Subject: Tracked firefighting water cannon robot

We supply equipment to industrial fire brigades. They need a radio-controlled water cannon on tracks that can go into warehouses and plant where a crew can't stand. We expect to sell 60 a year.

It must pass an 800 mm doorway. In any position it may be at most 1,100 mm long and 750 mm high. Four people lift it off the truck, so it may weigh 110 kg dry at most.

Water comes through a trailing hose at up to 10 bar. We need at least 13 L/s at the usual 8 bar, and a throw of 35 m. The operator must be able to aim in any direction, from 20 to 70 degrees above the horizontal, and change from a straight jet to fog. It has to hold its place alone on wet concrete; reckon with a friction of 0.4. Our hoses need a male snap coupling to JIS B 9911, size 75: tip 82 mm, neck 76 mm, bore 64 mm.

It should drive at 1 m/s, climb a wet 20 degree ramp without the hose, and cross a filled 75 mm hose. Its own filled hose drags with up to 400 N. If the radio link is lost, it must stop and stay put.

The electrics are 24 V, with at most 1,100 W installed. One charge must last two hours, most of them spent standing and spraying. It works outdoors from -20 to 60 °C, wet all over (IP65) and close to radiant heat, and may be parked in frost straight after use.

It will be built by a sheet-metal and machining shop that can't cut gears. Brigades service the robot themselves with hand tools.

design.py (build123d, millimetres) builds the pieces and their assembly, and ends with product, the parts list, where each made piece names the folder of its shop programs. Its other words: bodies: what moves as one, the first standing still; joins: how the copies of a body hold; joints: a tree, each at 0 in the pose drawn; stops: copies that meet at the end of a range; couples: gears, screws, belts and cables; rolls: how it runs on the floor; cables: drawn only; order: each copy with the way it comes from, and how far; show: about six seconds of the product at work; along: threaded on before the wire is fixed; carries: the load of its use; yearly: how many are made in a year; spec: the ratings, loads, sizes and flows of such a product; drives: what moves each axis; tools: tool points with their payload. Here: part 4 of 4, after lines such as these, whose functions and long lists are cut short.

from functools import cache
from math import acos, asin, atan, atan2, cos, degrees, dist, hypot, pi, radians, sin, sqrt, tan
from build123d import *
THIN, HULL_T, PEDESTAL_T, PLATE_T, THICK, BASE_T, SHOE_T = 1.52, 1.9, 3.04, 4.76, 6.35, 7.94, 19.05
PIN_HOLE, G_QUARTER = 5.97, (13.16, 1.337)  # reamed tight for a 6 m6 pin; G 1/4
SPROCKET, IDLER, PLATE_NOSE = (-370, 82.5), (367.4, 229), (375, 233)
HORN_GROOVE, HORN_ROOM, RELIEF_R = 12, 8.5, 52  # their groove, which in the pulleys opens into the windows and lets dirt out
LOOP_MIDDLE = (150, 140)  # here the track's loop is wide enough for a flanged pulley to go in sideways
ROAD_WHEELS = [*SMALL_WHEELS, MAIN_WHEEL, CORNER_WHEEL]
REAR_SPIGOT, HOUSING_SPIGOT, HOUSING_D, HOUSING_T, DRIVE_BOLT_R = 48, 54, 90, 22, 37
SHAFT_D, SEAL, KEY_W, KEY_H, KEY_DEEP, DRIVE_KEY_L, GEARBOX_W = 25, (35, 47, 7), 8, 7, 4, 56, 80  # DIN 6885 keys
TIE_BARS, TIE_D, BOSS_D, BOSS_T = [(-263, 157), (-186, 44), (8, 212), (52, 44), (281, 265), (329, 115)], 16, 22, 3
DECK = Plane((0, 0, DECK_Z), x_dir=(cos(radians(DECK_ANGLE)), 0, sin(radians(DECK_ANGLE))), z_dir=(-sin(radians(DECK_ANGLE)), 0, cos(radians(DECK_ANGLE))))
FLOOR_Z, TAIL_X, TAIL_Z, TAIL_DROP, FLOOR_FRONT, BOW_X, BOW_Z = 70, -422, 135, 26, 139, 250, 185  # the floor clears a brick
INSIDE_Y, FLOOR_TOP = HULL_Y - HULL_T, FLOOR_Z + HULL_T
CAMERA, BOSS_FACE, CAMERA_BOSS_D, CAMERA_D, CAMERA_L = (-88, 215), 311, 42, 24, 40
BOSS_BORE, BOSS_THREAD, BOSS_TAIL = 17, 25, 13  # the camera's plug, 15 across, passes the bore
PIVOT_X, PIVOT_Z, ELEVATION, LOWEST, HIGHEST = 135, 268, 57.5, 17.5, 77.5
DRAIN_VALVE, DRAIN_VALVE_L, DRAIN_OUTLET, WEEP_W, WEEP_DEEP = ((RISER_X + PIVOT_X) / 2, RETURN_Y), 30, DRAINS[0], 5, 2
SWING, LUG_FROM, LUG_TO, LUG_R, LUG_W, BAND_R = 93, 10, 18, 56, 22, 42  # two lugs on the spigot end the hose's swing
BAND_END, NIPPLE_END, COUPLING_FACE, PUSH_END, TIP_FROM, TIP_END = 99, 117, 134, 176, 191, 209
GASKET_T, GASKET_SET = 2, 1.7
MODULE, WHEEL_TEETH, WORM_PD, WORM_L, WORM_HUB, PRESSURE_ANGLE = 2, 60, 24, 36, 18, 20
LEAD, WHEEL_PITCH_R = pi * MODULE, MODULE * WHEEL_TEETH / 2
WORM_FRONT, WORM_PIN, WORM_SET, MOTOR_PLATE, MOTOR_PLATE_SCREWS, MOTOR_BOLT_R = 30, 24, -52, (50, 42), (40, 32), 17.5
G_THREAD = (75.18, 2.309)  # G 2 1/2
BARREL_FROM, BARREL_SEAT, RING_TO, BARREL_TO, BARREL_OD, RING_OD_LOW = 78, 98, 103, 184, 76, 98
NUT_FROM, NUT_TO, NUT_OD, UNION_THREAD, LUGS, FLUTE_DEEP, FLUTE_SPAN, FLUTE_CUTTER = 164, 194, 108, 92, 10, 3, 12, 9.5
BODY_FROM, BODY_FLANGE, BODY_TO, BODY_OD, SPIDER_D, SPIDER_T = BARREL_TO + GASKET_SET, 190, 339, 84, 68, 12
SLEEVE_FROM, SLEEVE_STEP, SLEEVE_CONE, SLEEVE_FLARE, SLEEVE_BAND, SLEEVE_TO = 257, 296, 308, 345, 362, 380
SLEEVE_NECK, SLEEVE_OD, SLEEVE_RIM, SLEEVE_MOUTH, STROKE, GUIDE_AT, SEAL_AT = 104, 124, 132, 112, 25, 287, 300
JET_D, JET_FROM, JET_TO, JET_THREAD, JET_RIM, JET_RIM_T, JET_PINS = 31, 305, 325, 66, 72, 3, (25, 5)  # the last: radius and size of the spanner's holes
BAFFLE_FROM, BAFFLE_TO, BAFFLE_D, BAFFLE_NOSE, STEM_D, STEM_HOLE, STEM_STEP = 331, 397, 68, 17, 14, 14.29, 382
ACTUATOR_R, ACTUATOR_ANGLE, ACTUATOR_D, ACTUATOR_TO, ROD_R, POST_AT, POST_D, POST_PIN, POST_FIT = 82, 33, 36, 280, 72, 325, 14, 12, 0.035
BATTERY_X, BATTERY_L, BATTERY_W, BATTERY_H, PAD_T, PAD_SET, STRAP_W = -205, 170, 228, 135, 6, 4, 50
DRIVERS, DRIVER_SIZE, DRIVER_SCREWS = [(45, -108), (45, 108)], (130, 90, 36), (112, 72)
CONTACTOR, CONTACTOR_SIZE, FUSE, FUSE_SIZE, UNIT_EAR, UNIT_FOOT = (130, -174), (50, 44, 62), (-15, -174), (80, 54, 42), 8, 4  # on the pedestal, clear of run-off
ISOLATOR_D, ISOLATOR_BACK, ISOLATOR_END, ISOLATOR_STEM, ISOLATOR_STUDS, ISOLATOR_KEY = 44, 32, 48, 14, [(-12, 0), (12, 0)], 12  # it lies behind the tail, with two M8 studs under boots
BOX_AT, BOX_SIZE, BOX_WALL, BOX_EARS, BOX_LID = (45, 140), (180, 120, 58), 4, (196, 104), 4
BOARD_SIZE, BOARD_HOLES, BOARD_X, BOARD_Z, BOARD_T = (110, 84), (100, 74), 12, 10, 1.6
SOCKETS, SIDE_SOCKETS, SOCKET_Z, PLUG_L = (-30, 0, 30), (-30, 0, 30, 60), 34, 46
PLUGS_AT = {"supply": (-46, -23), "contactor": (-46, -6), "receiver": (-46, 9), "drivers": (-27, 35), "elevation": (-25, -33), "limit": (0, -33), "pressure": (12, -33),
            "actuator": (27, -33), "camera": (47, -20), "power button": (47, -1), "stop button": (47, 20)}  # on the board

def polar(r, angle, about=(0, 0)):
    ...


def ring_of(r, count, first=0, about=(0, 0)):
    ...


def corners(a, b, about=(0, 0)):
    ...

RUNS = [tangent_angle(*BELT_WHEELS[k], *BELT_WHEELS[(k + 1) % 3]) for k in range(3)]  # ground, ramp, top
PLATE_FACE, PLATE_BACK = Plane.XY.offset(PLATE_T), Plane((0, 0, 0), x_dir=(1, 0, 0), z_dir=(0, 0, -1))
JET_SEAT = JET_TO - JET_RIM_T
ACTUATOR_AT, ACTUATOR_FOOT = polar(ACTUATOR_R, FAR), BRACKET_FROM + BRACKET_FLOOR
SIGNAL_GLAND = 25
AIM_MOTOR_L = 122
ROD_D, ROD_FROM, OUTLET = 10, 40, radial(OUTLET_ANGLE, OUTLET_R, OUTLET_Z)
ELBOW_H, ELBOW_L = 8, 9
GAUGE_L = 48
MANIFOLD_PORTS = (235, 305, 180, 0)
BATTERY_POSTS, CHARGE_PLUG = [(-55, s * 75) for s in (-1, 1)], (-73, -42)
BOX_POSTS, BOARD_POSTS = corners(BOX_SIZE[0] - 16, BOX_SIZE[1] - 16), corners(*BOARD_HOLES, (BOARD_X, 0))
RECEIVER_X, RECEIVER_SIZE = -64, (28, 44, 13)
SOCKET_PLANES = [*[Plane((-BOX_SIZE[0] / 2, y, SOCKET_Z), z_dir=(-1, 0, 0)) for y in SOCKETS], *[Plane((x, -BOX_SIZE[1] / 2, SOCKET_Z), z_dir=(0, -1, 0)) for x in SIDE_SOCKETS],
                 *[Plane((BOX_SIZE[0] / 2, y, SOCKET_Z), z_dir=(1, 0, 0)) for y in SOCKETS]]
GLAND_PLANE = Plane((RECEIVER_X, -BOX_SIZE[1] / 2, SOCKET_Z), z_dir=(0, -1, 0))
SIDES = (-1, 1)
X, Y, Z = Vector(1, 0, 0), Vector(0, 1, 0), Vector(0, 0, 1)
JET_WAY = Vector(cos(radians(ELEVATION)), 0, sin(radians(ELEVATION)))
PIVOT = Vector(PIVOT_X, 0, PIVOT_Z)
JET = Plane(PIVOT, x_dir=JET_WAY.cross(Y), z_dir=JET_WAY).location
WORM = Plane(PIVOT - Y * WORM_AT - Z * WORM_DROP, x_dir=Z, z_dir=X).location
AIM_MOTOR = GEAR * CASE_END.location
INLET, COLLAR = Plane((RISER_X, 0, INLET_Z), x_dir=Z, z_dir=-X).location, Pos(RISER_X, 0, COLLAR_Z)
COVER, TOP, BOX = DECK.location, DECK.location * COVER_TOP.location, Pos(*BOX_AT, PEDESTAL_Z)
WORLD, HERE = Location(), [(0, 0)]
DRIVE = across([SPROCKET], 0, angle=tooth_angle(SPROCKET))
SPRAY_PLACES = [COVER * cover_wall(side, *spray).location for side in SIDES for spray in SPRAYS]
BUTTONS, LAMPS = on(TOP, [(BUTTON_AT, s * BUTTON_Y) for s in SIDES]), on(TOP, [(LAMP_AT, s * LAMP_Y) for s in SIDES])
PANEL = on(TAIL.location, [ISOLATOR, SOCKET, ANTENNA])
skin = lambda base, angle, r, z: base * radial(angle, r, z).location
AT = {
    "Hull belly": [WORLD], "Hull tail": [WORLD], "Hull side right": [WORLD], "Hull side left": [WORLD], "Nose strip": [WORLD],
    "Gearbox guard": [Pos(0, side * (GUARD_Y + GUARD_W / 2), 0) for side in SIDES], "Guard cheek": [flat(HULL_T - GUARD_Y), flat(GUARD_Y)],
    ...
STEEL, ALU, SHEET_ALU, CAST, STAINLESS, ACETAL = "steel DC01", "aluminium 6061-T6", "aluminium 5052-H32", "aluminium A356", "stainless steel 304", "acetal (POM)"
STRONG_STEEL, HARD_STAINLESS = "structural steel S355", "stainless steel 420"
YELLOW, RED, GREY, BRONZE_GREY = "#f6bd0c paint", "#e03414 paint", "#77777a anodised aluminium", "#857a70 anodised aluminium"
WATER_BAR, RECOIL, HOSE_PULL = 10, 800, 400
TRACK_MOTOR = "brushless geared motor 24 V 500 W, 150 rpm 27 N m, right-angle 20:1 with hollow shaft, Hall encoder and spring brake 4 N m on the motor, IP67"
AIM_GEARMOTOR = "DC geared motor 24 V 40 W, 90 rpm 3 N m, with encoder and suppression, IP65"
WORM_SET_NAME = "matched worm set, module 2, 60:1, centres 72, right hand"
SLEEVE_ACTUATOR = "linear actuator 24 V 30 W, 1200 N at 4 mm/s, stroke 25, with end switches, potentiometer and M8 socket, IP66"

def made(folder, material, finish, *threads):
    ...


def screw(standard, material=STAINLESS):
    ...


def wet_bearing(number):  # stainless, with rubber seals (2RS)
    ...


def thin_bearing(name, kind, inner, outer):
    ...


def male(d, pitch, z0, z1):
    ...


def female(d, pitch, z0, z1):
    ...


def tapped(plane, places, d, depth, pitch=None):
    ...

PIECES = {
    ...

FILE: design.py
    "Outlet nipple": made("outlet_nipple", ALU, "black paint", male(*G_THREAD, BARREL_FROM - 4, BARREL_SEAT - GASKET_SET)),
    "Barrel": made("barrel", ALU, BRONZE_GREY, female(*G_THREAD, BARREL_FROM, BARREL_SEAT - 4), male(UNION_THREAD, 2, NUT_FROM + 3, BARREL_TO)),
    "Union nut": made("union_nut", ALU, "#b3ada0 anodised aluminium", female(UNION_THREAD, 2, NUT_FROM, BODY_FLANGE - 4)),
    "Nozzle body": made("nozzle_body", ALU, BRONZE_GREY, female(JET_THREAD, 1.5, JET_FROM + 3.5, JET_SEAT)),
    "Nozzle throat": made("nozzle_throat", ALU, BRONZE_GREY, male(JET_THREAD, 1.5, JET_FROM, JET_SEAT - 3)),
    "Actuator bracket": made("actuator_bracket", ALU, BRONZE_GREY),
    "Baffle": made("baffle", ALU, GREY, female(10, 1.5, STEM_STEP, BAFFLE_TO)),
    "Pattern sleeve": made("sleeve", ALU, GREY),
    "Sleeve post": made("sleeve_post", STAINLESS, "stainless steel"),
    "Wheel key": made("wheel_key", STAINLESS, "stainless steel"),
    "Worm shaft": made("worm_shaft", "alloy steel 42CrMo4", "blackened steel"),
    "Barrel gasket": made("barrel_gasket", "rubber EPDM", "black rubber"),
    "Union gasket": made("union_gasket", "rubber EPDM", "black rubber"),
    "Coupling gasket": made("coupling_gasket", "rubber EPDM", "black rubber"),
    "Controller board": made("controller_board", "FR4", "green plastic"),
    "Wheel spacer": made("wheel_spacer", STAINLESS, "stainless steel"),
    "Nose screw, thread lock": screw("ISO7380 M6x10"),
    "Cover screw, thread lock": screw("ISO7380 M5x10"),
    "Hull bolt": screw("ISO7380 M8x20"),
    "Cross tube screw, thread lock": screw("ISO7380 M6x12"),
    "Tie bolt": screw("ISO7380 M8x20"),
    "Tie screw": screw("ISO10642 M6x16"),
    "Shoe screw": screw("ISO10642 M5x20"),
    "Ramp shoe screw": screw("ISO10642 M5x20"),
    "Tensioner cover screw, thread lock": screw("ISO7380 M4x6"),
    "Axle screw": screw("ISO10642 M6x20"),
    "Block screw": screw("ISO10642 M5x16"),
    "Tension screw": screw("ISO4017 M8x65"),
    "Cap screw": screw("ISO4762 M4x8"),
    "Flange screw, thread lock": screw("ISO10642 M4x10"),
    "Drive bolt": screw("ISO7380 M8x45"),
    "Shaft end screw": screw("ISO4762 M10x25"),
    "Base bolt": screw("ISO4762 M6x16"),
    "Foot screw": screw("ISO10642 M6x20"),
    "Saddle screw": screw("ISO10642 M6x16"),
    "Retainer screw": screw("ISO10642 M5x16"),
    "Grease plug": screw("ISO4026 M6x6"),
    "Case bolt": screw("ISO4762 M5x50"),
    "Case plug": screw("ISO4026 M8x8"),
    "Seal flange screw": screw("ISO4762 M6x16"),
    "Worm set screw": screw("ISO4026 M4x6"),
    "Motor plate screw": screw("ISO4762 M4x12"),
    "Motor screw": screw("ISO10642 M4x12"),
    "Union lock screw": screw("ISO4026 M5x8"),
    "Guide screw, thread lock": screw("ISO4026 M6x12"),
    "Bracket screw": screw("ISO7380 M4x10"),
    "Actuator screw": screw("ISO4762 M4x12"),
    "Strap screw": screw("ISO7380 M5x8"),
    "Floor screw, thread lock": screw("ISO7380 M5x10"),
    "Lid screw": screw("ISO4762 M4x12"),
    "Box screw": screw("ISO7380 M5x10"),
    "Switchgear screw": screw("ISO7380 M5x10"),
    "Board screw": screw("ISO4762 M3x8"),
    "Clinch nut M5": screw("CLINCH M5", HARD_STAINLESS),
    "Clinch nut M6": screw("CLINCH M6", HARD_STAINLESS),
    "Hull nut": screw("ISO7040 M8"),
    "Tension nut": screw("ISO4035 M8"),
    "Limit switch nut": screw("ISO4035 M6"),
    "Camera nut": {"bought": "gland lock nut M25 x 1.5", "material": STAINLESS, "finish": "stainless steel", "threads": [female(BOSS_THREAD, 1.5, 0, 5)]},
    "Lamp nut": {"bought": "panel nut M8 x 0.75", "material": STAINLESS, "finish": "stainless steel", "threads": [female(8, 0.75, 0, 4)]},
    "Stem nut": screw("ISO7040 M10"),
    "Baffle nut": screw("ISO4035 M10"),
    "Rod nut": screw("ISO7040 M6"),
    "Stop pin": screw("hardened dowel pin ISO 8734 C1, 6 m6 x 20", HARD_STAINLESS),
    "Worm pin": screw("hardened dowel pin ISO 8734 C1, 4 m6 x 16", HARD_STAINLESS),
    "Worm": {"bought": f"case-hardened and ground worm, bore 12, with pin hub, of a {WORM_SET_NAME}", "material": "case-hardening steel 16MnCr5", "finish": "steel"},
    "Worm wheel": {"bought": f"throated bronze wheel, finish-bored and keyed, of a {WORM_SET_NAME}", "material": "phosphor bronze", "finish": "bronze"},
    "Handle rivet": {"bought": "RIVET 4x6.28", "material": SHEET_ALU, "finish": YELLOW},
    "Data plate rivet": {"bought": "RIVET 3x5.52", "material": SHEET_ALU, "finish": "aluminium"},
    "Limit magnet": {"bought": "MAGNET 6x3"},
    "Wheel bearing inner": wet_bearing(6002),
    "Wheel bearing outer": wet_bearing(6002),
    "Idler bearing inner": wet_bearing(6004),
    "Idler bearing outer": wet_bearing(6004),
    "Cap bearing inner": wet_bearing(6004),
    "Cap bearing outer": wet_bearing(6004),
    "Drive bearing inner": {"bought": "BEARING 6205"},
    "Drive bearing outer": {"bought": "BEARING 6205"},
    "Worm front bearing inner": {"bought": "BEARING 6201"},
    "Worm front bearing outer": {"bought": "BEARING 6201"},
    "Worm rear bearing inner": {"bought": "BEARING 6002"},
    "Worm rear bearing outer": {"bought": "BEARING 6002"},
    # The water's end thrust, 3.3 kN at 10 bar, goes through the double-row bearings
    **thin_bearing("Swivel bearing", "double-row angular contact ball bearing 3814, open, stainless, 70 x 90 x 15", 85, 105),
    **thin_bearing("Elevation bearing", "double-row angular contact ball bearing 3814-2RS, stainless, 70 x 90 x 15", 85, 105),
    **thin_bearing("Steady bearing", "ball bearing 61814-2RS, stainless, 70 x 90 x 10", 60, 75),
    # The O-rings run in grease, a water-resistant calcium sulphonate one on mineral oil (NLGI 2), which NBR bears
    "Swivel O-ring": {"bought": "ORING 60x3", "material": "rubber NBR", "finish": "black rubber"},
    "Sleeve O-ring": {"bought": "ORING 81x2", "material": "rubber NBR", "finish": "black rubber"},
    "Guide ring": {"bought": "slit guide ring ISO 10766, filled PTFE, 84 x 87.1 x 4", "material": "PTFE", "finish": "#6b5a45 plastic", "flexible": True},  # curled up to go into its groove
    "Shaft seal": {"bought": "double-lip shaft seal 35 x 47 x 7", "material": "rubber NBR", "finish": "black rubber", "grams": 10},
    "Drive key": {"bought": "parallel key DIN 6885 A 8 x 7 x 56", "material": STAINLESS, "finish": "stainless steel"},
    "Track": {"bought": "rubber track: toothed belt HTD 8M-2000, ground to 70 +-0.5 wide, with 50 cleats and 50 guide horns, flame-retardant", "material": "rubber CR", "finish": "#3a3b3e rubber", "grams": 1600},
    "Track gearmotor": {"bought": TRACK_MOTOR, "material": CAST, "finish": "black paint", "grams": 4900, "threads": tapped(Plane.XY, ring_of(DRIVE_BOLT_R, 4, 45), 8, 20)},
    "Track gearmotor output": {"bought": TRACK_MOTOR, "material": "steel C45", "finish": "steel", "grams": 500},
    "Elevation gearmotor": {"bought": AIM_GEARMOTOR, "material": ALU, "finish": "black paint", "grams": 750, "threads": tapped(PLATE_BACK, [(s * MOTOR_BOLT_R, 0) for s in SIDES], 4, 9)},
    "Elevation gearmotor shaft": {"bought": AIM_GEARMOTOR, "material": "steel C45", "finish": "steel", "grams": 20},
    "Pattern actuator": {"bought": SLEEVE_ACTUATOR, "material": ALU, "finish": "#9b9894 anodised aluminium", "grams": 300, "threads": [*tapped(PLATE_BACK, [(0, s * 10) for s in SIDES], 4, 10), *tapped(OUTLET, HERE, 8, 5, 1)]},
    "Pattern actuator rod": {"bought": SLEEVE_ACTUATOR, "material": STAINLESS, "finish": "stainless steel", "grams": 50, "threads": [male(6, 1, POST_AT - ACTUATOR_FOOT - 5, POST_AT - ACTUATOR_FOOT + 14)]},
    "Actuator plug": {"bought": "angled M8 plug, B-coded, 5 poles, IP67", "material": STAINLESS, "finish": "chrome", "grams": 8, "threads": [male(8, 1, -4.5, 0)]},
    "Stop button": {"bought": "emergency stop button 22 mm, latching 40 mm mushroom, 24 V 6 A, with plug, IP67", "material": "PC", "finish": "#e8401c plastic", "grams": 45, "threads": [male(22, 1, -14, 0)]},
    "Power button": {"bought": "lit power button 22 mm, latching, 24 V 6 A, with plug, IP67", "material": "PC", "finish": "#e8401c plastic", "grams": 40, "threads": [male(22, 1, -14, 0)]},
    "Power button lens": {"bought": "lit power button 22 mm, latching, 24 V 6 A, with plug, IP67", "material": "PC", "finish": "#b9bcc0 plastic", "grams": 3},
    "Panel nut": {"bought": "panel nut M22 x 1", "material": STAINLESS, "finish": "stainless steel", "threads": [female(22, 1, 0, 4)]},
    "Signal lamp": {"bought": "LED signal lamp 8 mm, 5 V 0.1 W, IP67", "material": STAINLESS, "finish": "chrome", "grams": 6, "threads": [male(8, 0.75, -18, 0)]},
    "Spray nozzle": {"bought": "bulkhead spray nozzle G 1/4, 3 L/min, push-in for 6 mm hose", "material": STAINLESS, "finish": "stainless steel", "grams": 40, "threads": [male(*G_QUARTER, -12, 0)]},
    "Spray nozzle nut": {"bought": "back nut G 1/4", "material": STAINLESS, "finish": "stainless steel", "threads": [female(*G_QUARTER, 0, 5)]},
    "Spray manifold": {"bought": "four-way manifold with strainer, R 1/4, push-in for 6 mm hose", "material": STAINLESS, "finish": "stainless steel", "grams": 80, "threads": [male(*G_QUARTER, -7, 3)]},
    "Drain valve": {"bought": "automatic drain valve R 1/4, open under 0.3 bar, push-in for 8 mm hose", "material": STAINLESS, "finish": "stainless steel", "grams": 45, "threads": [male(*G_QUARTER, -6, 3)]},
    "Pressure transmitter": {"bought": "pressure transmitter R 1/4, 0 to 16 bar, 5 V 0.05 W, output 0.5 to 4.5 V, with lead, IP67", "material": STAINLESS, "finish": "stainless steel", "grams": 60, "threads": [male(*G_QUARTER, -6, 3)]},
    "Strainer": {"bought": "cone strainer DN 65, 5 mm holes", "material": STAINLESS, "finish": "stainless steel"},
    "Pedestal grommet": {"bought": "grommet 8 x 12 for 3 mm sheet", "material": "rubber EPDM", "finish": "black rubber"},
    "Belly grommet": {"bought": "grommet 8 x 12 for 2 mm sheet", "material": "rubber EPDM", "finish": "black rubber"},
    "Camera": {"bought": "bullet camera 24 mm, 5 V 0.6 W, IP68", "material": ALU, "finish": "black plastic", "grams": 40},
    "Limit switch": {"bought": "Hall limit switch M6, unipolar 5 mT, 5 V, IP67", "material": STAINLESS, "finish": "stainless steel", "grams": 8, "threads": [male(6, 1, 0, 32)]},
    "Battery": {"bought": "lithium-ion battery 25.9 V 34 Ah, IP67, with protection board, thermistor, 150 A fuse, terminal boots, a charge plug fused at 15 A and a 3.5 A heating mat that only this plug feeds", "material": "ABS V0", "finish": "black plastic", "grams": 6500},
    "Track driver": {"bought": "brushless motor driver 24 V 30 A, 60 A peak, with brake output, potted IP67", "material": ALU, "finish": "black anodised aluminium", "grams": 650, "threads": tapped(PLATE_BACK, corners(*DRIVER_SCREWS), 5, 12)},
    "Contactor": {"bought": "sealed contactor 150 A, coil 24 V 5 W, with terminal cover, IP67", "material": "PA6-GF30 V0", "finish": "black plastic", "grams": 250},
    "Main fuse": {"bought": "sealed fuse box with a 125 A main fuse, two 60 A branch fuses and a 5 A fused tap, IP67", "material": "PA6-GF30 V0", "finish": "black plastic", "grams": 240},
    "Isolator switch": {"bought": "battery isolator switch 24 V 150 A, with terminal boots, IP67", "material": "PA6-GF30 V0", "finish": "red plastic", "grams": 90, "threads": [male(22, 1, 0, ISOLATOR_STEM)]},
    "Isolator key": {"bought": "battery isolator switch 24 V 150 A, with terminal boots, IP67", "material": "PA6-GF30 V0", "finish": "red plastic", "grams": 9},
    "Charge socket": {"bought": "keyed charge socket 29.4 V 20 A with cap, IP67", "material": "PA6-GF30 V0", "finish": "black plastic", "grams": 30, "threads": [male(22, 1, -14, 0)]},
    "Antenna": {"bought": "right-angle whip antenna 2.4 GHz, 105 long, IP67", "material": "ASA", "finish": "black plastic", "grams": 15, "threads": [male(8, 0.75, -12, 0)]},
    "Control box": {"bought": "die-cast box 180 x 120 x 58 with flanges and vent membrane, IP66", "material": "aluminium A380", "finish": "black paint", "grams": 560,
                        "threads": [*tapped(Plane.XY.offset(BOX_SIZE[2]), BOX_POSTS, 4, 12), *tapped(Plane.XY.offset(BOARD_Z), BOARD_POSTS, 3, 8), *tapped(GLAND_PLANE, HERE, 12, BOX_WALL, 1.5),
                                    *[t for wall in SOCKET_PLANES for t in tapped(wall, HERE, 16, BOX_WALL, 1.5)]]},
    "Control box lid": {"bought": "lid 180 x 120 with foamed-in seal, IP66", "material": "aluminium A380", "finish": "black paint", "grams": 190},
    "Cable gland": {"bought": "GLAND M12"},
    "Panel socket": {"bought": "M12 panel socket with leads, in a coding of its own for each lead, IP67", "material": STAINLESS, "finish": "chrome", "grams": 16, "threads": [male(16, 1.5, -8, 0), female(12, 1, 5, 12)]},
    "Cable plug": {"bought": "moulded M12 plug, coded as its socket, IP67", "material": "TPU", "finish": "black plastic", "grams": 14, "threads": [male(12, 1, 6, 12)]},
    "Radio receiver": {"bought": "radio receiver 2.4 GHz with fail-safe and video link, 5 V 1 W", "material": "ABS", "finish": "black plastic", "grams": 20},
}


def copies(*names):
    """All copies of each piece, or of (name, number, ...) those numbered."""
    return [f"{q[0]}-{n}" for q in ((q, *range(1, len(AT[q]) + 1)) if isinstance(q, str) else q for q in names) for n in q[1:]]


def share(k, count, *names):
    """The copies of each piece that belong to the k-th of count like units."""
    return [(name, *range(k * n + 1, (k + 1) * n + 1)) for name in names for n in [len(AT[name]) // count]]


def place_of(copy):
    name, number = copy.rsplit("-", 1)
    return AT[name][int(number) - 1]


def put(way, travel, *names):
    return {"put": copies(*names), "from": way, "travel": travel}


def first(*names):
    return {"put": copies(*names)}


def axially(travel, *names, then=()):
    """Each piece in turn goes in along its own z axis, from the side that the sign of travel gives; then: its way further out."""
    steps = []
    for name in names:
        ways = {}
        for copy in copies(name):
            ways.setdefault(tuple(round(c, 6) for c in Plane(place_of(copy)).z_dir * (travel / abs(travel))), []).append(copy)
        steps += [{"put": alike, **({"path": [Vector(way) * abs(travel), *then]} if then else {"from": way, "travel": abs(travel)})} for way, alike in ways.items()]
    return steps


def bearings(travel, name, *numbers):
    return [put(Plane(AT[f"{name} inner"][n - 1]).z_dir * (travel / abs(travel)), abs(travel), (f"{name} inner", n), (f"{name} outer", n)) for n in numbers]


def group(name, steps, way=None, travel=0, path=None):
    """Built aside, then put in."""
    return [{"group": name, "steps": steps}, {"put": [f"@{name}"], **({"path": path} if path else {"from": way, "travel": travel} if travel else {})}]


def pairs(kind, a, b):
    """Joins each copy of a to its copy of b, or all to the one."""
    a, b = copies(a), copies(b)
    return [[q, b[k * len(b) // len(a)], kind] for k, q in enumerate(a)]


def hinge(name, moves, at, axis, **more):
    return {"name": name, "type": "hinge", "on": "hull", "moves": moves, "at": at, "axis": axis, **more}


SIDE_NAMES = ("right", "left")
WHEELS = [(f"{side} road wheel {n + 1}", piece, k * len(ROAD_WHEELS) + n + 1) for k, side in enumerate(SIDE_NAMES)
          for n, piece in enumerate([("Small wheel", 2 * k + 1), ("Small wheel", 2 * k + 2), ("Main wheel", k + 1), ("Corner wheel", k + 1)])]  # body, wheel, axle
CLINCHED = {"Hull side right": [("Clinch nut M5", *range(1, 6))], "Hull side left": [("Clinch nut M5", *range(6, 11))], "Nose strip": [("Clinch nut M5", *range(11, 15), 19)],
            "Hull tail": [("Clinch nut M5", *range(15, 19))], "Pedestal": [("Clinch nut M5", *range(20, 24), *range(28, 32)), ("Clinch nut M6", *range(3, 8))],
            "Hull belly": [("Clinch nut M6", 1, 2)], ("Floor rib", 1): [("Clinch nut M5", 24, 26)], ("Floor rib", 2): [("Clinch nut M5", 25, 27)]}

BODIES = {
    "hull": copies("Hull belly"),
    **{f"{side} sprocket": copies(*share(k, 2, "Drive shaft", "Drive key", "Sprocket", "Shaft spacer", "Cap bearing inner", "Drive bearing inner", "Track gearmotor output", "Shaft end washer", "Shaft end screw"),
                                  *share(k, 4, "Pulley flange", "Flange screw, thread lock")) for k, side in enumerate(SIDE_NAMES)},
    **{f"{side} idler": copies(*share(k, 2, "Idler", "Idler bearing outer"), *share(k + 2, 4, "Pulley flange", "Flange screw, thread lock")) for k, side in enumerate(SIDE_NAMES)},
    **{body: copies(wheel, *share(axle - 1, len(WHEELS), "Wheel bearing outer")) for body, wheel, axle in WHEELS},
    "inlet": copies("Inlet elbow", "Swivel retainer", "Retainer screw", "Grease plug", "Swivel bearing outer", ("Seal liner", 1), "Inlet nipple", "Strainer", "Coupling collar", "Coupling gasket", "Coupling spigot"),
    "push ring": copies("Push ring"),
    "barrel": copies(("Pipe elbow", 1), "Outlet spigot", "Outlet nipple", "Worm wheel", "Wheel key", "Limit magnet", "Stop pin", "Elevation bearing inner", "Steady bearing inner", ("Ring nut", 2), ("Swivel O-ring", 2),
                     "Barrel", "Barrel gasket", "Union gasket", "Union nut", "Union lock screw", "Nozzle body", "Nozzle throat", "Spider", "Stem", "Stem nut", "Baffle", "Baffle nut", "Sleeve O-ring",
                     "Actuator bracket", "Bracket screw", "Actuator screw", "Pattern actuator", "Actuator plug"),
    "worm": copies("Worm", "Worm shaft", "Worm pin", "Worm front bearing inner", "Worm rear bearing inner", "Worm set screw", "Elevation gearmotor shaft"),
    "sleeve": copies("Pattern sleeve", "Guide ring", "Guide screw, thread lock", "Sleeve post", "Pattern actuator rod", "Rod nut"),
}

FIXED_PIPES = [("Seal flange", 1), ("Pipe elbow", 2), ("Return pipe", 1), ("Pipe elbow", 3), ("Riser pipe", 1), ("Pipe elbow", 4), ("Inlet spigot", 1)]
JOINS = [
    # Screws and ring nuts that have no lock nut are set with medium thread lock, the spray branch, the transmitter, the drain valve and the throat with thread sealant,
    # and the liners with retaining compound. The gear case is packed with worm-gear grease, and its cover and motor plate are laid in flange sealant.
    # TIG seams on the sheet steel. The corners of the cover and of its bulges are welded and ground too, but a join takes two pieces
    *[q for piece in ("Hull tail", "Pedestal", "Hull belly") for side in SIDE_NAMES for q in pairs("weld", piece, f"Hull side {side}")],
    *[q for piece in ("Hull tail", "Floor rib", "Guard cheek", "Gearbox guard") for q in pairs("weld", piece, "Hull belly")], *pairs("weld", "Gearbox guard", "Guard cheek"),
    *[q for k, side in enumerate(SIDE_NAMES) for q in pairs("weld", ("Gearbox guard", k + 1), f"Hull side {side}")], *pairs("weld", "Bulge", "Cover"),
    # TIG welds in aluminium, in a jig; the pipes' are 60 degree V butts, welded through, and the seats beside them are cut afterwards.
    # The waterway's three weldments are then hard anodised inside and out, grooves and seats too, so that no bare aluminium meets water or stainless steel
    *[q for a, b in zip(FIXED_PIPES, FIXED_PIPES[1:]) for q in pairs("weld", a, b)], *pairs("weld", "Saddle", "Riser pipe"),
    *pairs("weld", "Outlet spigot", ("Pipe elbow", 1)), *pairs("weld", "Outlet nipple", ("Pipe elbow", 1)), *pairs("weld", "Inlet nipple", "Inlet elbow"), *pairs("weld", "Cross flange", "Cross tube"),
    *[q for sheet, nuts in CLINCHED.items() for nut in nuts for q in pairs("press", nut, sheet)],
    *[q for _, wheel, axle in WHEELS for q in pairs("press", ("Wheel bearing outer", 2 * axle - 1, 2 * axle), wheel)], *pairs("press", "Wheel bearing inner", "Wheel axle"),
    *pairs("press", "Idler bearing outer", "Idler"), *pairs("press", "Cap bearing outer", "Rear cap"), *pairs("press", "Drive bearing inner", "Drive shaft"),
    *pairs("press", "Elevation bearing outer", "Gear cover"), *pairs("press", "Steady bearing outer", "Gear case"), *pairs("press", "Spider", "Nozzle body"),
    *pairs("press", "Worm rear bearing inner", "Worm shaft"), *pairs("press", "Worm pin", "Worm shaft"), *pairs("press", "Shaft seal", "Bearing housing"),
    *pairs("press", ("Seal liner", 1), "Inlet elbow"), *pairs("press", ("Seal liner", 2), "Seal flange"),
    *pairs("press", "Sleeve post", "Pattern sleeve"), *pairs("press", "Stop pin", "Worm wheel"),
    *pairs("glue", "Camera", "Camera boss"), *pairs("glue", "Limit magnet", "Worm wheel"), *pairs("glue", "Radio receiver", "Control box"), *pairs("glue", "Battery pad", "Battery strap"),
    *pairs("glue", "Guide screw, thread lock", "Pattern sleeve"),
]

LOW, HIGH, PUSH_TRAVEL = LOWEST - ELEVATION, HIGHEST - ELEVATION, (-1, TIP_FROM - PUSH_END)
JOINTS = [
    *[hinge(f"{side} track", f"{side} sprocket", DRIVE[k].position, Y) for k, side in enumerate(SIDE_NAMES)],
    *[hinge(f"{side} idler", f"{side} idler", AT["Idler"][k].position, Y) for k, side in enumerate(SIDE_NAMES)],
    *[hinge(body, body, AT["Wheel axle"][axle - 1].position, Y) for body, _, axle in WHEELS],
    hinge("elevation", "barrel", PIVOT, -Y, range=[LOW, HIGH]),
    hinge("worm", "worm", WORM.position, X),
    {"name": "pattern", "type": "slide", "on": "barrel", "moves": "sleeve", "at": PIVOT + JET_WAY * SEAL_AT, "axis": JET_WAY, "range": [-STROKE, 0]},
    hinge("inlet swivel", "inlet", COLLAR.position, Z, range=[-SWING, SWING], holds_by="load"),  # the hose swings it
    {"name": "hose release", "type": "slide", "on": "inlet", "moves": "push ring", "at": INLET.position - X * PUSH_END, "axis": -X, "range": PUSH_TRAVEL, "holds_by": "hand"},
]
# End switches stop the barrel and the sleeve at their ranges' ends; the pin meets its slot's end 2 degrees later, and the guide screw 1 mm later
STOPS = [{"joint": joint, "at": at, "between": copies(*between)} for joint, at, *between in [
    ("elevation", LOW, "Stop pin", "Gear case"), ("elevation", HIGH, "Stop pin", "Gear case"), ("pattern", 0, "Guide screw, thread lock", "Nozzle body"), ("pattern", -STROKE, "Guide screw, thread lock", "Nozzle body"),
    ("inlet swivel", -SWING, "Swivel retainer", "Inlet spigot"), ("inlet swivel", SWING, "Swivel retainer", "Inlet spigot"),
    ("hose release", PUSH_TRAVEL[0], "Push ring", "Coupling collar"), ("hose release", PUSH_TRAVEL[1], "Push ring", "Coupling spigot")]]
COUPLES = [
    {"follows": "worm", "drive": "elevation", "ratio": -WHEEL_TEETH, "between": copies("Worm", "Worm wheel")},
    *[{"follows": body, "drive": f"{side} track", "between": copies(wheel, ("Sprocket", k + 1)), "belt": f"Track-{k + 1}"}
      for k, side in enumerate(SIDE_NAMES) for body, wheel in [(f"{side} idler", ("Idler", k + 1)), *[q[:2] for q in WHEELS if q[0].startswith(side)]]],
]


def clinched(sheet, *way):
    return group(copies(sheet)[0].lower(), [first(sheet), *axially(12, *CLINCHED[sheet])], *way)


def inner_plate(k):
    out, side, bars = Y * SIDES[k], SIDE_NAMES[k], range(k * len(TIE_BARS) + 1, (k + 1) * len(TIE_BARS))  # the last bar follows the ramp shoe
    return [*group(f"{side} inner plate", [
        first(f"Inner plate {side}"), put(out, 10, ("Tie bar", *bars)), *axially(25, ("Tie screw", *bars)),
        put(out, 90, ("Upper shoe", 2 * k + 1)), *axially(25, ("Shoe screw", 4 * k + 1, 4 * k + 3)), *tensioner(2 * k)], out, 20),
        *axially(25, *share(k, 2, "Hull bolt")), *axially(30, ("Hull nut", *[5 * k + n for n in (1, 2, 4, 5)]), then=[Z * 250]), *axially(30, ("Hull nut", 5 * k + 3), then=[-X * 130, Z * 250])]


def tensioner(n):
    return [
        *axially(20, *share(n, 4, "Fixed block", "Block screw")),
        *group(f"tension screw {n + 1}", [first(("Tension screw", n + 1)), *axially(-40, ("Tension nut", n + 1))], Plane(AT["Tension screw"][n]).z_dir, 45)]

def track_drive(k):
    """The housing and the gearmotor are lowered into the guard; a long screw in its end draws the shaft in through its bearing, against the gearbox's hub."""
    out, side, n = Y * SIDES[k], SIDE_NAMES[k], k + 1
    lift, clear = X * 40 + Z * 37, [X * 30, Z * 250]
    return [*group(f"{side} housing", [first(("Bearing housing", n)), put(out, 12, ("Shaft seal", n)), *bearings(-20, "Drive bearing", n)], path=[-out * 7.5, lift, -out * 30, *clear]),
            {"put": copies(("Track gearmotor", n), ("Track gearmotor output", n)), "path": [-out * 4, lift, *clear]}, *axially(50, *share(k, 2, "Drive bolt")),
            *group(f"{side} drive shaft", [first(("Drive shaft", n)), *axially(10, ("Drive key", 2 * n - 1))], out, 115),
            {"put": copies(("Drive key", 2 * n)), "path": [-out * 62, Z * 20, X * 60, Z * 250]}, *axially(2, ("Shaft end washer", n), then=[lift, *clear]), *axially(28, ("Shaft end screw", n), then=[lift, *clear])]


def pulley(name, n, k):
    return [first((name, k + 1)), *axially(10, *share(n, 4, "Pulley flange", "Flange screw, thread lock"))]


def track_unit(k):
    """The track never passes a flange: both pulleys are set into it on the bench, and slide onto the shaft and into the slot with it. The idler is drawn back,
    and the ramp shoe and the road wheels go onto the horns of the slack track from inside its loop. It comes off the same way."""
    out, side, n, bar = Y * SIDES[k], SIDE_NAMES[k], k + 1, (k + 1) * len(TIE_BARS)
    from_middle = lambda wheel: [X * (LOOP_MIDDLE[0] - wheel[0]) + Z * (LOOP_MIDDLE[1] - wheel[1]), out * 100]
    off_horns = lambda run: [Vector(*polar(-HORN_ROOM, run), 0).rotate(Axis.X, 90), out * 100]
    idler = [*pulley("Idler", k + 2, k), put(out, 95, ("Idler axle", n)), *bearings(30, "Idler bearing", 2 * n - 1, 2 * n), *axially(20, *share(k, 2, "Idler spacer"))]
    pulleys = [*group(f"{side} sprocket", pulley("Sprocket", k, k), path=from_middle(SPROCKET)), *group(f"{side} idler", idler, path=from_middle(IDLER))]
    steps = [*group(f"{side} track", [first(("Track", n)), *pulleys], out, 100), put(out, 20, ("Shaft spacer", n)),
             {"put": copies(("Ramp shoe", n)), "path": off_horns(RUNS[1])}, put(out, 90, ("Tie bar", bar)), *axially(25, ("Tie screw", bar), ("Ramp shoe screw", n))]
    for body, wheel, axle in WHEELS[k * len(ROAD_WHEELS):n * len(ROAD_WHEELS)]:
        run = (RUNS[0] + RUNS[1]) / 2 if wheel[0] == "Corner wheel" else RUNS[0]
        steps += group(body, [first(wheel), put(out, 90, ("Wheel axle", axle)), *bearings(20, "Wheel bearing", 2 * axle - 1, 2 * axle), *axially(20, ("Wheel spacer", 2 * axle - 1, 2 * axle))],
                       path=[out * PLATE_T, *off_horns(run)])
    label = [put(out, 10, "Data plate"), *axially(12, "Data plate rivet")] if side == "right" else []
    return [*steps,
            *group(f"{side} outer plate", [first(f"Outer plate {side}"), put(-out, 10, *share(k, 2, "Handle pocket")), *axially(12, *share(k, 2, "Handle rivet")), *label,
                                           put(-out, 10, ("Upper shoe", 2 * n)), *axially(25, ("Shoe screw", 4 * n - 2, 4 * n)), *tensioner(2 * k + 1)], out, 45),
            *axially(25, *share(k, 2, "Tie boss", "Tie bolt")), *group(f"{side} rear cap", [first(("Rear cap", n)), *bearings(-20, "Cap bearing", n)], out, 20),
            *axially(25, *share(k, 2, "Main cap", "Small cap", "Cap screw", "Slide block", "Axle screw", "Tensioner cover", "Tensioner cover screw, thread lock"))]


MONITOR = [
    *group("outlet elbow", [first(("Pipe elbow", 1)), put(-Y, 10, "Outlet spigot"), put(JET_WAY, 10, "Outlet nipple")]),
    *group("gear cover", [first("Gear cover"), *bearings(20, "Elevation bearing", 1)], -Y, 70), *axially(10, "Wheel key"),
    *group("worm wheel", [first("Worm wheel"), *axially(22, "Stop pin"), *axially(-6, "Limit magnet")], -Y, 50),
    # The case, with the worm's front bearing, goes over the wheel; the worm is then screwed in along the wheel's throat
    *group("gear case", [first("Gear case"), *bearings(-115, "Worm front bearing", 1)], -Y, 62), *axially(55, "Case bolt"),
    {"group": "worm", "steps": [first("Worm shaft"), put(X, 62, "Worm"), *axially(20, "Worm pin"), *bearings(-15, "Worm rear bearing", 1)]},
    {"put": ["@worm"], "from": -X, "travel": 115, "lead": LEAD, "at": WORM.position},
    *bearings(32, "Steady bearing", 1), *axially(22, ("Ring nut", 2), ("Swivel O-ring", 2)),
    *group("elevation motor", [first("Elevation gearmotor", "Elevation gearmotor shaft"), put(X, 35, "Motor plate"), *axially(15, "Motor screw")], -X, 30),
    *axially(16, "Motor plate screw"), *axially(30, "Worm set screw", "Case plug"), *group("limit switch", [first("Limit switch"), put(-Y, 30, "Limit switch nut")], Y, 35),
    *group("waterway", [first("Seal flange"), put(-Y, 10, ("Pipe elbow", 2)), put(-X, 10, "Return pipe"), put(-X, 10, ("Pipe elbow", 3)), put(Y, 10, "Riser pipe"), put(Y, 10, ("Pipe elbow", 4)),
                        put(Z, 10, "Inlet spigot"), put(-Z, 25, "Saddle"), *axially(15, "Spray manifold", "Pressure transmitter", "Drain valve"), *axially(-22, ("Seal liner", 2))], -Y, 25), *axially(20, "Seal flange screw"),
    put(Z, 65, "Swivel retainer"), *bearings(45, "Swivel bearing", 1), *axially(22, ("Ring nut", 1), ("Swivel O-ring", 1)),
    *group("inlet elbow", [first("Inlet elbow"), put(-X, 10, "Inlet nipple"), *axially(-50, ("Seal liner", 1)), *axially(10, "Grease plug")], Z, 50), *axially(18, "Retainer screw"),
    put(-Z, 10, "Monitor base"), *axially(25, "Foot screw", "Saddle screw"),
]
NOZZLE = [
    first("Nozzle body"), put(JET_WAY, 40, "Nozzle throat"), put(JET_WAY, 190, "Union nut"), put(JET_WAY, 155, "Actuator bracket"), *axially(12, "Bracket screw"),
    put(JET_WAY, 15, "Pattern actuator", "Pattern actuator rod"), *axially(20, "Actuator screw"), put(JET_WAY, 50, "Sleeve O-ring"),
    *group("sleeve", [first("Pattern sleeve"), *axially(15, "Sleeve post"), {"put": copies("Guide ring"), "in_place": "opened"}], JET_WAY, 95), *axially(20, "Guide screw, thread lock", "Rod nut"),
    *group("stem", [first("Stem"), put(-JET_WAY, 25, "Spider"), *axially(15, "Stem nut")], -JET_WAY, 245), put(JET_WAY, 85, "Baffle"), *axially(10, "Baffle nut"),
]
UP, UNDER_INLET = DECK.z_dir, [Z * 160, -X * 350]
ORDER = [
    *clinched("Hull belly"), *clinched(("Floor rib", 1), Z, 20), *clinched(("Floor rib", 2), Z, 20), put(-Z, 10, "Guard cheek"), put(-Z, 10, "Gearbox guard"),
    *clinched("Hull tail", -X, 20), *clinched("Hull side right", -Y, 30), *clinched("Pedestal", Y, 470), *clinched("Hull side left", Y, 30),
    put(X, 20, "Camera boss"), *axially(15, "Camera nut"), put(X, 45, "Camera"),
    *inner_plate(0), *inner_plate(1), *group("cross tube", [first("Cross tube"), *axially(10, "Cross flange")], -Z, 160), *axially(15, "Cross tube screw, thread lock"),
    put(Z, 8, "Pedestal grommet", "Belly grommet"), {"put": copies("Track driver"), "path": [-X * 200, Z * 250]}, *track_drive(0), *track_drive(1), *track_unit(0), *track_unit(1),
    *axially(12, "Floor screw, thread lock"), *axially(150, "Contactor", "Main fuse", "Switchgear screw"), *group("monitor", MONITOR, Z, 170), *axially(200, "Base bolt"),
    *axially(-100, "Isolator switch", then=[Z * 200]), *axially(40, ("Panel nut", 3), "Isolator key", "Charge socket", "Antenna"), *axially(85, ("Panel nut", 4), ("Lamp nut", 3), then=[Z * 200]),
    put(Z, 200, "Battery tray"), {"put": copies("Battery"), "path": UNDER_INLET}, *group("battery strap", [first("Battery strap"), put(-Z, 10, "Battery pad")], path=UNDER_INLET), *axially(200, "Strap screw"),
    *group("control box", [first("Control box"), put(Z, 60, "Controller board", "Radio receiver"), *axially(55, "Board screw"), *axially(12, "Cable gland", "Panel socket")], Z, 140),
    *axially(12, "Box screw", "Control box lid", "Lid screw", "Cable plug"),
    *clinched("Nose strip", UP, 55), *axially(12, "Nose screw, thread lock"),
    *group("cover", [first("Cover"), put(-Y, 10, ("Bulge", 1)), put(Y, 10, ("Bulge", 2)), put(Plane(TOP).z_dir, 50, "Power button", "Power button lens"),
                     *axially(50, "Stop button", "Signal lamp", "Spray nozzle"), *axially(45, ("Panel nut", 1, 2)), *axially(22, ("Lamp nut", 1, 2), "Spray nozzle nut")], path=[UP * 15, -DECK.x_dir * 40, Z * 350]),
    *axially(12, "Cover screw, thread lock"),
    *group("barrel", [first("Barrel"), put(-JET_WAY, 22, "Barrel gasket")], JET_WAY, 25), put(JET_WAY, 10, "Union gasket"), *group("nozzle", NOZZLE, JET_WAY, 25), *axially(12, "Union lock screw", "Actuator plug"),
    put(-X, 10, "Strainer"), *group("coupling", [first("Coupling spigot"), put(X, 60, "Push ring"), put(X, 20, "Coupling collar"), put(X, 22, "Coupling gasket")], -X, 105),
]


def cable(d, finish, *way, on_barrel=0):
    """A cable along the corners of its way, bent at each to more than three diameters; the first on_barrel points move with the barrel."""
    p = [Vector(q) for q in way]
    ways = [(b - a).normalized() for a, b in zip(p, p[1:])]
    through = [(p[0], ways[0])]
    for corner, a, b in zip(p[1:], ways, ways[1:]):
        back = 3.2 * d * tan(radians(a.get_angle(b)) / 2)
        through += [(corner - a * back, a), (corner + b * back, b)]
    return {"d": d, "finish": finish, "through": [["barrel" if k < on_barrel else "hull", *q] for k, q in enumerate([*through, (p[-1], ways[-1])])]}


def point(at, *local):
    return (at * Pos(*local)).position


def to_plug(name, lead, aside=0):
    """Ends in the tail of its plug on the control box."""
    at = AT["Cable plug"][LEADS.index(name)]
    return [point(at, aside, 0, PLUG_L + lead), point(at, aside, 0, PLUG_L)]


def pigtail(name):
    """From the back of a socket down to its header on the board."""
    at, header = AT["Panel socket"][LEADS.index(name)], point(AT["Controller board"][0], *PLUGS_AT[name], BOARD_T)
    return cable(2.5, BLACK_WIRE, point(at, 0, 0, -8), point(at, 0, 0, -14), Vector(header.X, header.Y, at.position.Z), header)


def under(at, depth, lead):
    return [point(at, 0, 0, -depth - lead), point(at, 0, 0, -depth)]


def fuse_box(end, y, z=24):
    return point(AT["Main fuse"][0], end * FUSE_SIZE[0] / 2, y, z)


RED_WIRE, BLACK_WIRE, HOSE = "red rubber", "black rubber", "black plastic"
LEADS = ["supply", "contactor", "drivers", "elevation", "limit", "pressure", "actuator", "camera", "power button", "stop button"]
MINUS, PLUS = (point(AT["Battery"][0], *q, BATTERY_H + 12) for q in BATTERY_POSTS)
CHARGE_END = point(AT["Battery"][0], *CHARGE_PLUG, BATTERY_H + 8)
SWITCH_IN, SWITCH_OUT = (point(PANEL[0], *q, -ISOLATOR_END) for q in ISOLATOR_STUDS)
FUSE_IN, RIGHT_OUT, LEFT_OUT, TAP_OUT = fuse_box(-1, -16), fuse_box(-1, 2), fuse_box(-1, 16), fuse_box(-1, -6, 12)
COIL_END, DRAIN_END = point(AT["Contactor"][0], 0, -CONTACTOR_SIZE[1] / 2, 14), point(AT["Drain valve"][0], 0, 0, DRAIN_VALVE_L)
DRIVER_X, DRIVER_Y, LEAD_Z = DRIVERS[1][0] - DRIVER_SIZE[0] / 2, DRIVERS[1][1], FLOOR_TOP + 18
MOTOR_ENDS, SIGNAL_ENDS = ([point(at, 220, 0, z - GEARBOX_W / 2) for at in AT["Track gearmotor"]] for z in (0, SIGNAL_GLAND))
MOTOR_WAY = Plane(AT["Track gearmotor"][0]).x_dir
AIM_END, GAUGE_END = point(AIM_MOTOR, 0, 0, THICK + AIM_MOTOR_L), point(AT["Pressure transmitter"][0], 0, 0, GAUGE_L)
PORTS = [skin(AT["Spray manifold"][0], angle, 17, 22) for angle in MANIFOLD_PORTS]
HOSE_WAYS = [[], [(60, -128, 318), (150, -135, 312)], [(-130, 60, 320)], [(42, 30, 310), (100, 90, 308)]]
RECEIVER_TOP = point(AT["Radio receiver"][0], 0, 0, RECEIVER_SIZE[2])
RECEIVER_PLUG = point(AT["Controller board"][0], *PLUGS_AT["receiver"], BOARD_T)

# Rails: the battery's 24 V, behind its own 150 A fuse, goes through the isolator and the 125 A main fuse to the contactor and back to the fuse box (25 mm2),
#   and through a 60 A fuse each to the track drivers (30 A, 60 A peak; 10 mm2, as their returns). All of it is rated for 125 C.
#   A 5 A tap of the fuse box feeds the board (J1, 4 A fuse) through the power button (J9), whose lamp returns on J9's ground; its converter gives 5 V, 1 A.
#   The charge socket (20 A) leads to the battery's charge plug, fused at 15 A, so that it charges, and its heating mat runs, with the isolator open.
#   The battery's protection board switches the mat off at 10 C, and lets the cells charge only above 0 C.
# Track motors: 3 x 6 mm2 from their drivers, and a second lead for the Hall encoder and the brake; the drivers take speed, direction and enable from the board (J4).
# Elevation motor and encoder: bridge U3, limited to 2 A, J5. Limit switch: input, J6. Pattern actuator and potentiometer: bridge U4, limited to 1.5 A, J7.
# Pressure transmitter: 5 V and an analogue input, J12; a broken lead reads under 0.5 V. Camera (J8) and receiver (J3): 5 V. Signal lamps: Q2 and Q3, over the buttons' plugs.
# The stop button (J10) cuts both bridges and the contactor's coil (J2), which Q1 switches; the track drivers then lose their supply, and the brakes fall.
# Each lead plugs into the box from outside, and no two sockets or headers are alike; the nozzle, the buttons and the antenna unplug at their own ends too.
# Lugs, the headers' plugs and the ties that hold the harness to the hull aren't drawn
CABLES = [
    cable(10, RED_WIRE, PLUS - (9, 0, 5), (-322, PLUS.Y, PLUS.Z - 5), (-322, SWITCH_IN.Y, SWITCH_IN.Z), SWITCH_IN),
    cable(10, RED_WIRE, SWITCH_OUT, SWITCH_OUT + X * 33, (-325, -140, 170), (-185, -175, 212), FUSE_IN - X * 60, FUSE_IN),
    *[cable(10, RED_WIRE, fuse_box(1, y), point(AT["Contactor"][0], -CONTACTOR_SIZE[0] / 2, y, 24)) for y in (-11, 3)],
    cable(7, RED_WIRE, RIGHT_OUT, RIGHT_OUT - X * 45, (-100, -DRIVER_Y, LEAD_Z), (DRIVER_X, -DRIVER_Y, LEAD_Z)),
    cable(7, RED_WIRE, LEFT_OUT, LEFT_OUT - X * 35, (-90, 20, 140), (-90, DRIVER_Y, LEAD_Z), (DRIVER_X, DRIVER_Y, LEAD_Z)),
    cable(7, BLACK_WIRE, MINUS + (9, 0, -4), (-110, MINUS.Y, MINUS.Z - 4), (-110, -88, LEAD_Z), (DRIVER_X, -88, LEAD_Z)),
    cable(7, BLACK_WIRE, MINUS + (0, 9, -2), (MINUS.X, 40, MINUS.Z - 2), (-108, 88, MINUS.Z - 2), (-108, 88, LEAD_Z), (DRIVER_X, 88, LEAD_Z)),
    *[cable(14, BLACK_WIRE, end, end + MOTOR_WAY * 36, (DRIVER_X - 55, s * 140, LEAD_Z + 6), (DRIVER_X, s * 140, LEAD_Z + 6)) for s, end in zip(SIDES, MOTOR_ENDS)],
    *[cable(6, BLACK_WIRE, end, end + MOTOR_WAY * 22, (-100, end.Y, LEAD_Z), (10, end.Y, LEAD_Z), (10, s * (DRIVER_Y + DRIVER_SIZE[1] / 2), LEAD_Z)) for s, end in zip(SIDES, SIGNAL_ENDS)],
    cable(6, BLACK_WIRE, *under(PANEL[1], 26, 74)[::-1], (-322, CHARGE_END.Y, 205), (-305, CHARGE_END.Y, CHARGE_END.Z - 4), CHARGE_END - (7, 0, 4)),
    cable(3, RED_WIRE, TAP_OUT, TAP_OUT - X * 57, (-100, -110, 200), (-99, 60, 194), *to_plug("supply", 10, 1.6)),
    cable(3, BLACK_WIRE, MINUS + X * 3, MINUS + (3, 0, 18), (-114, 110, 245), *to_plug("supply", 23, -1.6)),
    cable(4, BLACK_WIRE, COIL_END, COIL_END - Y * 15, (-60, -211, 200), (-90, -120, 215), (-95, 100, 215), (-115, 140, 215), *to_plug("contactor", 24)),
    cable(5, BLACK_WIRE, (DRIVER_X, 73, LEAD_Z), (-97, 73, LEAD_Z), (-97, 73, 140), (-104, 130, 168), *to_plug("drivers", 21)),
    cable(5, BLACK_WIRE, *[(DRIVERS[0][0], s * (DRIVER_Y - DRIVER_SIZE[1] / 2), LEAD_Z + 6) for s in SIDES]),
    cable(3, BLACK_WIRE, *under(PANEL[2], 12, 45)[::-1], (-300, 30, 245), (-110, 40, 245), point(AT["Cable gland"][0], 0, 0, 35), point(AT["Cable gland"][0], 0, 0, -18), RECEIVER_TOP - Y * 18),
    cable(2.5, BLACK_WIRE, RECEIVER_TOP + Y * 9, RECEIVER_TOP + (0, 9, 11), RECEIVER_PLUG + Z * 15, RECEIVER_PLUG),
    cable(5, BLACK_WIRE, AIM_END, AIM_END - X * 24, (-85, 10, 186), *to_plug("elevation", 24)),
    cable(4, BLACK_WIRE, point(AT["Limit switch"][0], 0, 0, 32), point(AT["Limit switch"][0], 0, 0, 50), *to_plug("limit", 22)),
    cable(4, BLACK_WIRE, GAUGE_END, GAUGE_END - X * 22, (-100, -15, 232), (-60, -15, 215), (40, -15, 210), *to_plug("pressure", 45)),
    cable(4, BLACK_WIRE, *[point(AT["Actuator plug"][0], -x, 0, ELBOW_H) for x in (ELBOW_L, 30)], point(JET, 62, -42, 130), point(JET, 40, -48, 50), (112, 48, 240), (105, 8, 218), *to_plug("actuator", 26), on_barrel=7),
    cable(4, BLACK_WIRE, *under(AT["Camera"][0], CAMERA_L, 50)[::-1], (221, 60, 205), *to_plug("camera", 20)),
    cable(4, BLACK_WIRE, *under(BUTTONS[0], 44, 20)[::-1], (212, -108, 322), (212, -108, 172), (212, 100, 172), *to_plug("power button", 28)),
    cable(4, BLACK_WIRE, *under(BUTTONS[1], 44, 30)[::-1], (40, 150, 290), (40, 170, 232), (210, 170, 232), *to_plug("stop button", 29)),  # with a loop, so that the cover lifts
    *[pigtail(name) for name in LEADS],
    *[cable(3, BLACK_WIRE, *under(lamp, 18, 22)[::-1], point(button, -10, 0, -40)) for lamp, button in zip(LAMPS, BUTTONS)],
    # The hoses that cool the cover, which a hand pulls off the manifold through the slot, and the drain's hose, out through the belly
    *[cable(6, HOSE, port.position, point(port, 0, 0, 40), *way, *under(nozzle, 22, 28)) for port, way, nozzle in zip(PORTS, HOSE_WAYS, SPRAY_PLACES)],
    cable(8, HOSE, DRAIN_END, (*DRAIN_VALVE, 132), (*DRAIN_OUTLET, 92), (*DRAIN_OUTLET, FLOOR_Z - 1.5)),
]

product = {
    "name": "Tracked firefighting water cannon robot",
    "yearly": 60,
    "pieces": PIECES,
    "bodies": BODIES,
    "joins": JOINS,
    "joints": JOINTS,
    "stops": STOPS,
    "couples": COUPLES,
    "rolls": {"along": X, "wheels": [[f"{side} track", f"Sprocket-{k + 1}"] for k, side in enumerate(SIDE_NAMES)]},
    "drives": [
        *[{"joint": f"{side} track", "by": copies(*share(k, 2, "Track gearmotor", "Track gearmotor output")), "rated": 27, "peak": 60, "speed": 900, "brake": True} for k, side in enumerate(SIDE_NAMES)],
        {"joint": "elevation", "by": copies("Elevation gearmotor", "Elevation gearmotor shaft"), "rated": 50, "peak": 80, "speed": 9},
        {"joint": "pattern", "by": copies("Pattern actuator", "Pattern actuator rod"), "rated": 1200, "peak": 1500, "speed": 4},
    ],
    "tools": [{"on": "Baffle-1", "at": PIVOT + JET_WAY * BAFFLE_TO, "payload_kg": 1.2}],  # it carries nothing but the water in its barrel
    "carries": [{"on": ["Baffle-1"], "newtons": RECOIL, "way": -JET_WAY}],
    "spec": {
        "size": [900, 690, 625], "grams": 107300,
        "volts": 24, "watts": 1100, "ip": 65, "run_hours": 2, "use": "vehicle, outdoor, wet", "celsius": [-20, 60],  # watts as installed; it mostly stands and sprays, and 400 W on average gives the two hours
        "loads": [{"in": "Inlet elbow-1", "bar": WATER_BAR}, {"in": "Nozzle body-1", "bar": WATER_BAR}, {"in": "Pipe elbow-1", "bar": WATER_BAR},
                  {"on": "Coupling spigot-1", "newtons": HOSE_PULL, "way": -X}],
        "flows": [{"of": "water", "bar": WATER_BAR, "in": point(INLET, 0, 0, TIP_END - 5), "out": point(JET, BAFFLE_D / 2 + 8, 0, SLEEVE_TO - 5)}],
    },
    "cables": CABLES,
    "order": ORDER,
    "show": [
        {"move": {"roll": 500}, "seconds": 1.5}, {"move": {"elevation": LOW, "inlet swivel": 45}, "seconds": 1.5}, {"move": {"pattern": -STROKE}, "seconds": 0.8},
        {"move": {"elevation": HIGH, "inlet swivel": -45, "pattern": 0}, "seconds": 1.7}, {"move": {"roll": 0, "elevation": 0, "inlet swivel": 0}, "seconds": 1.5},
    ],
}
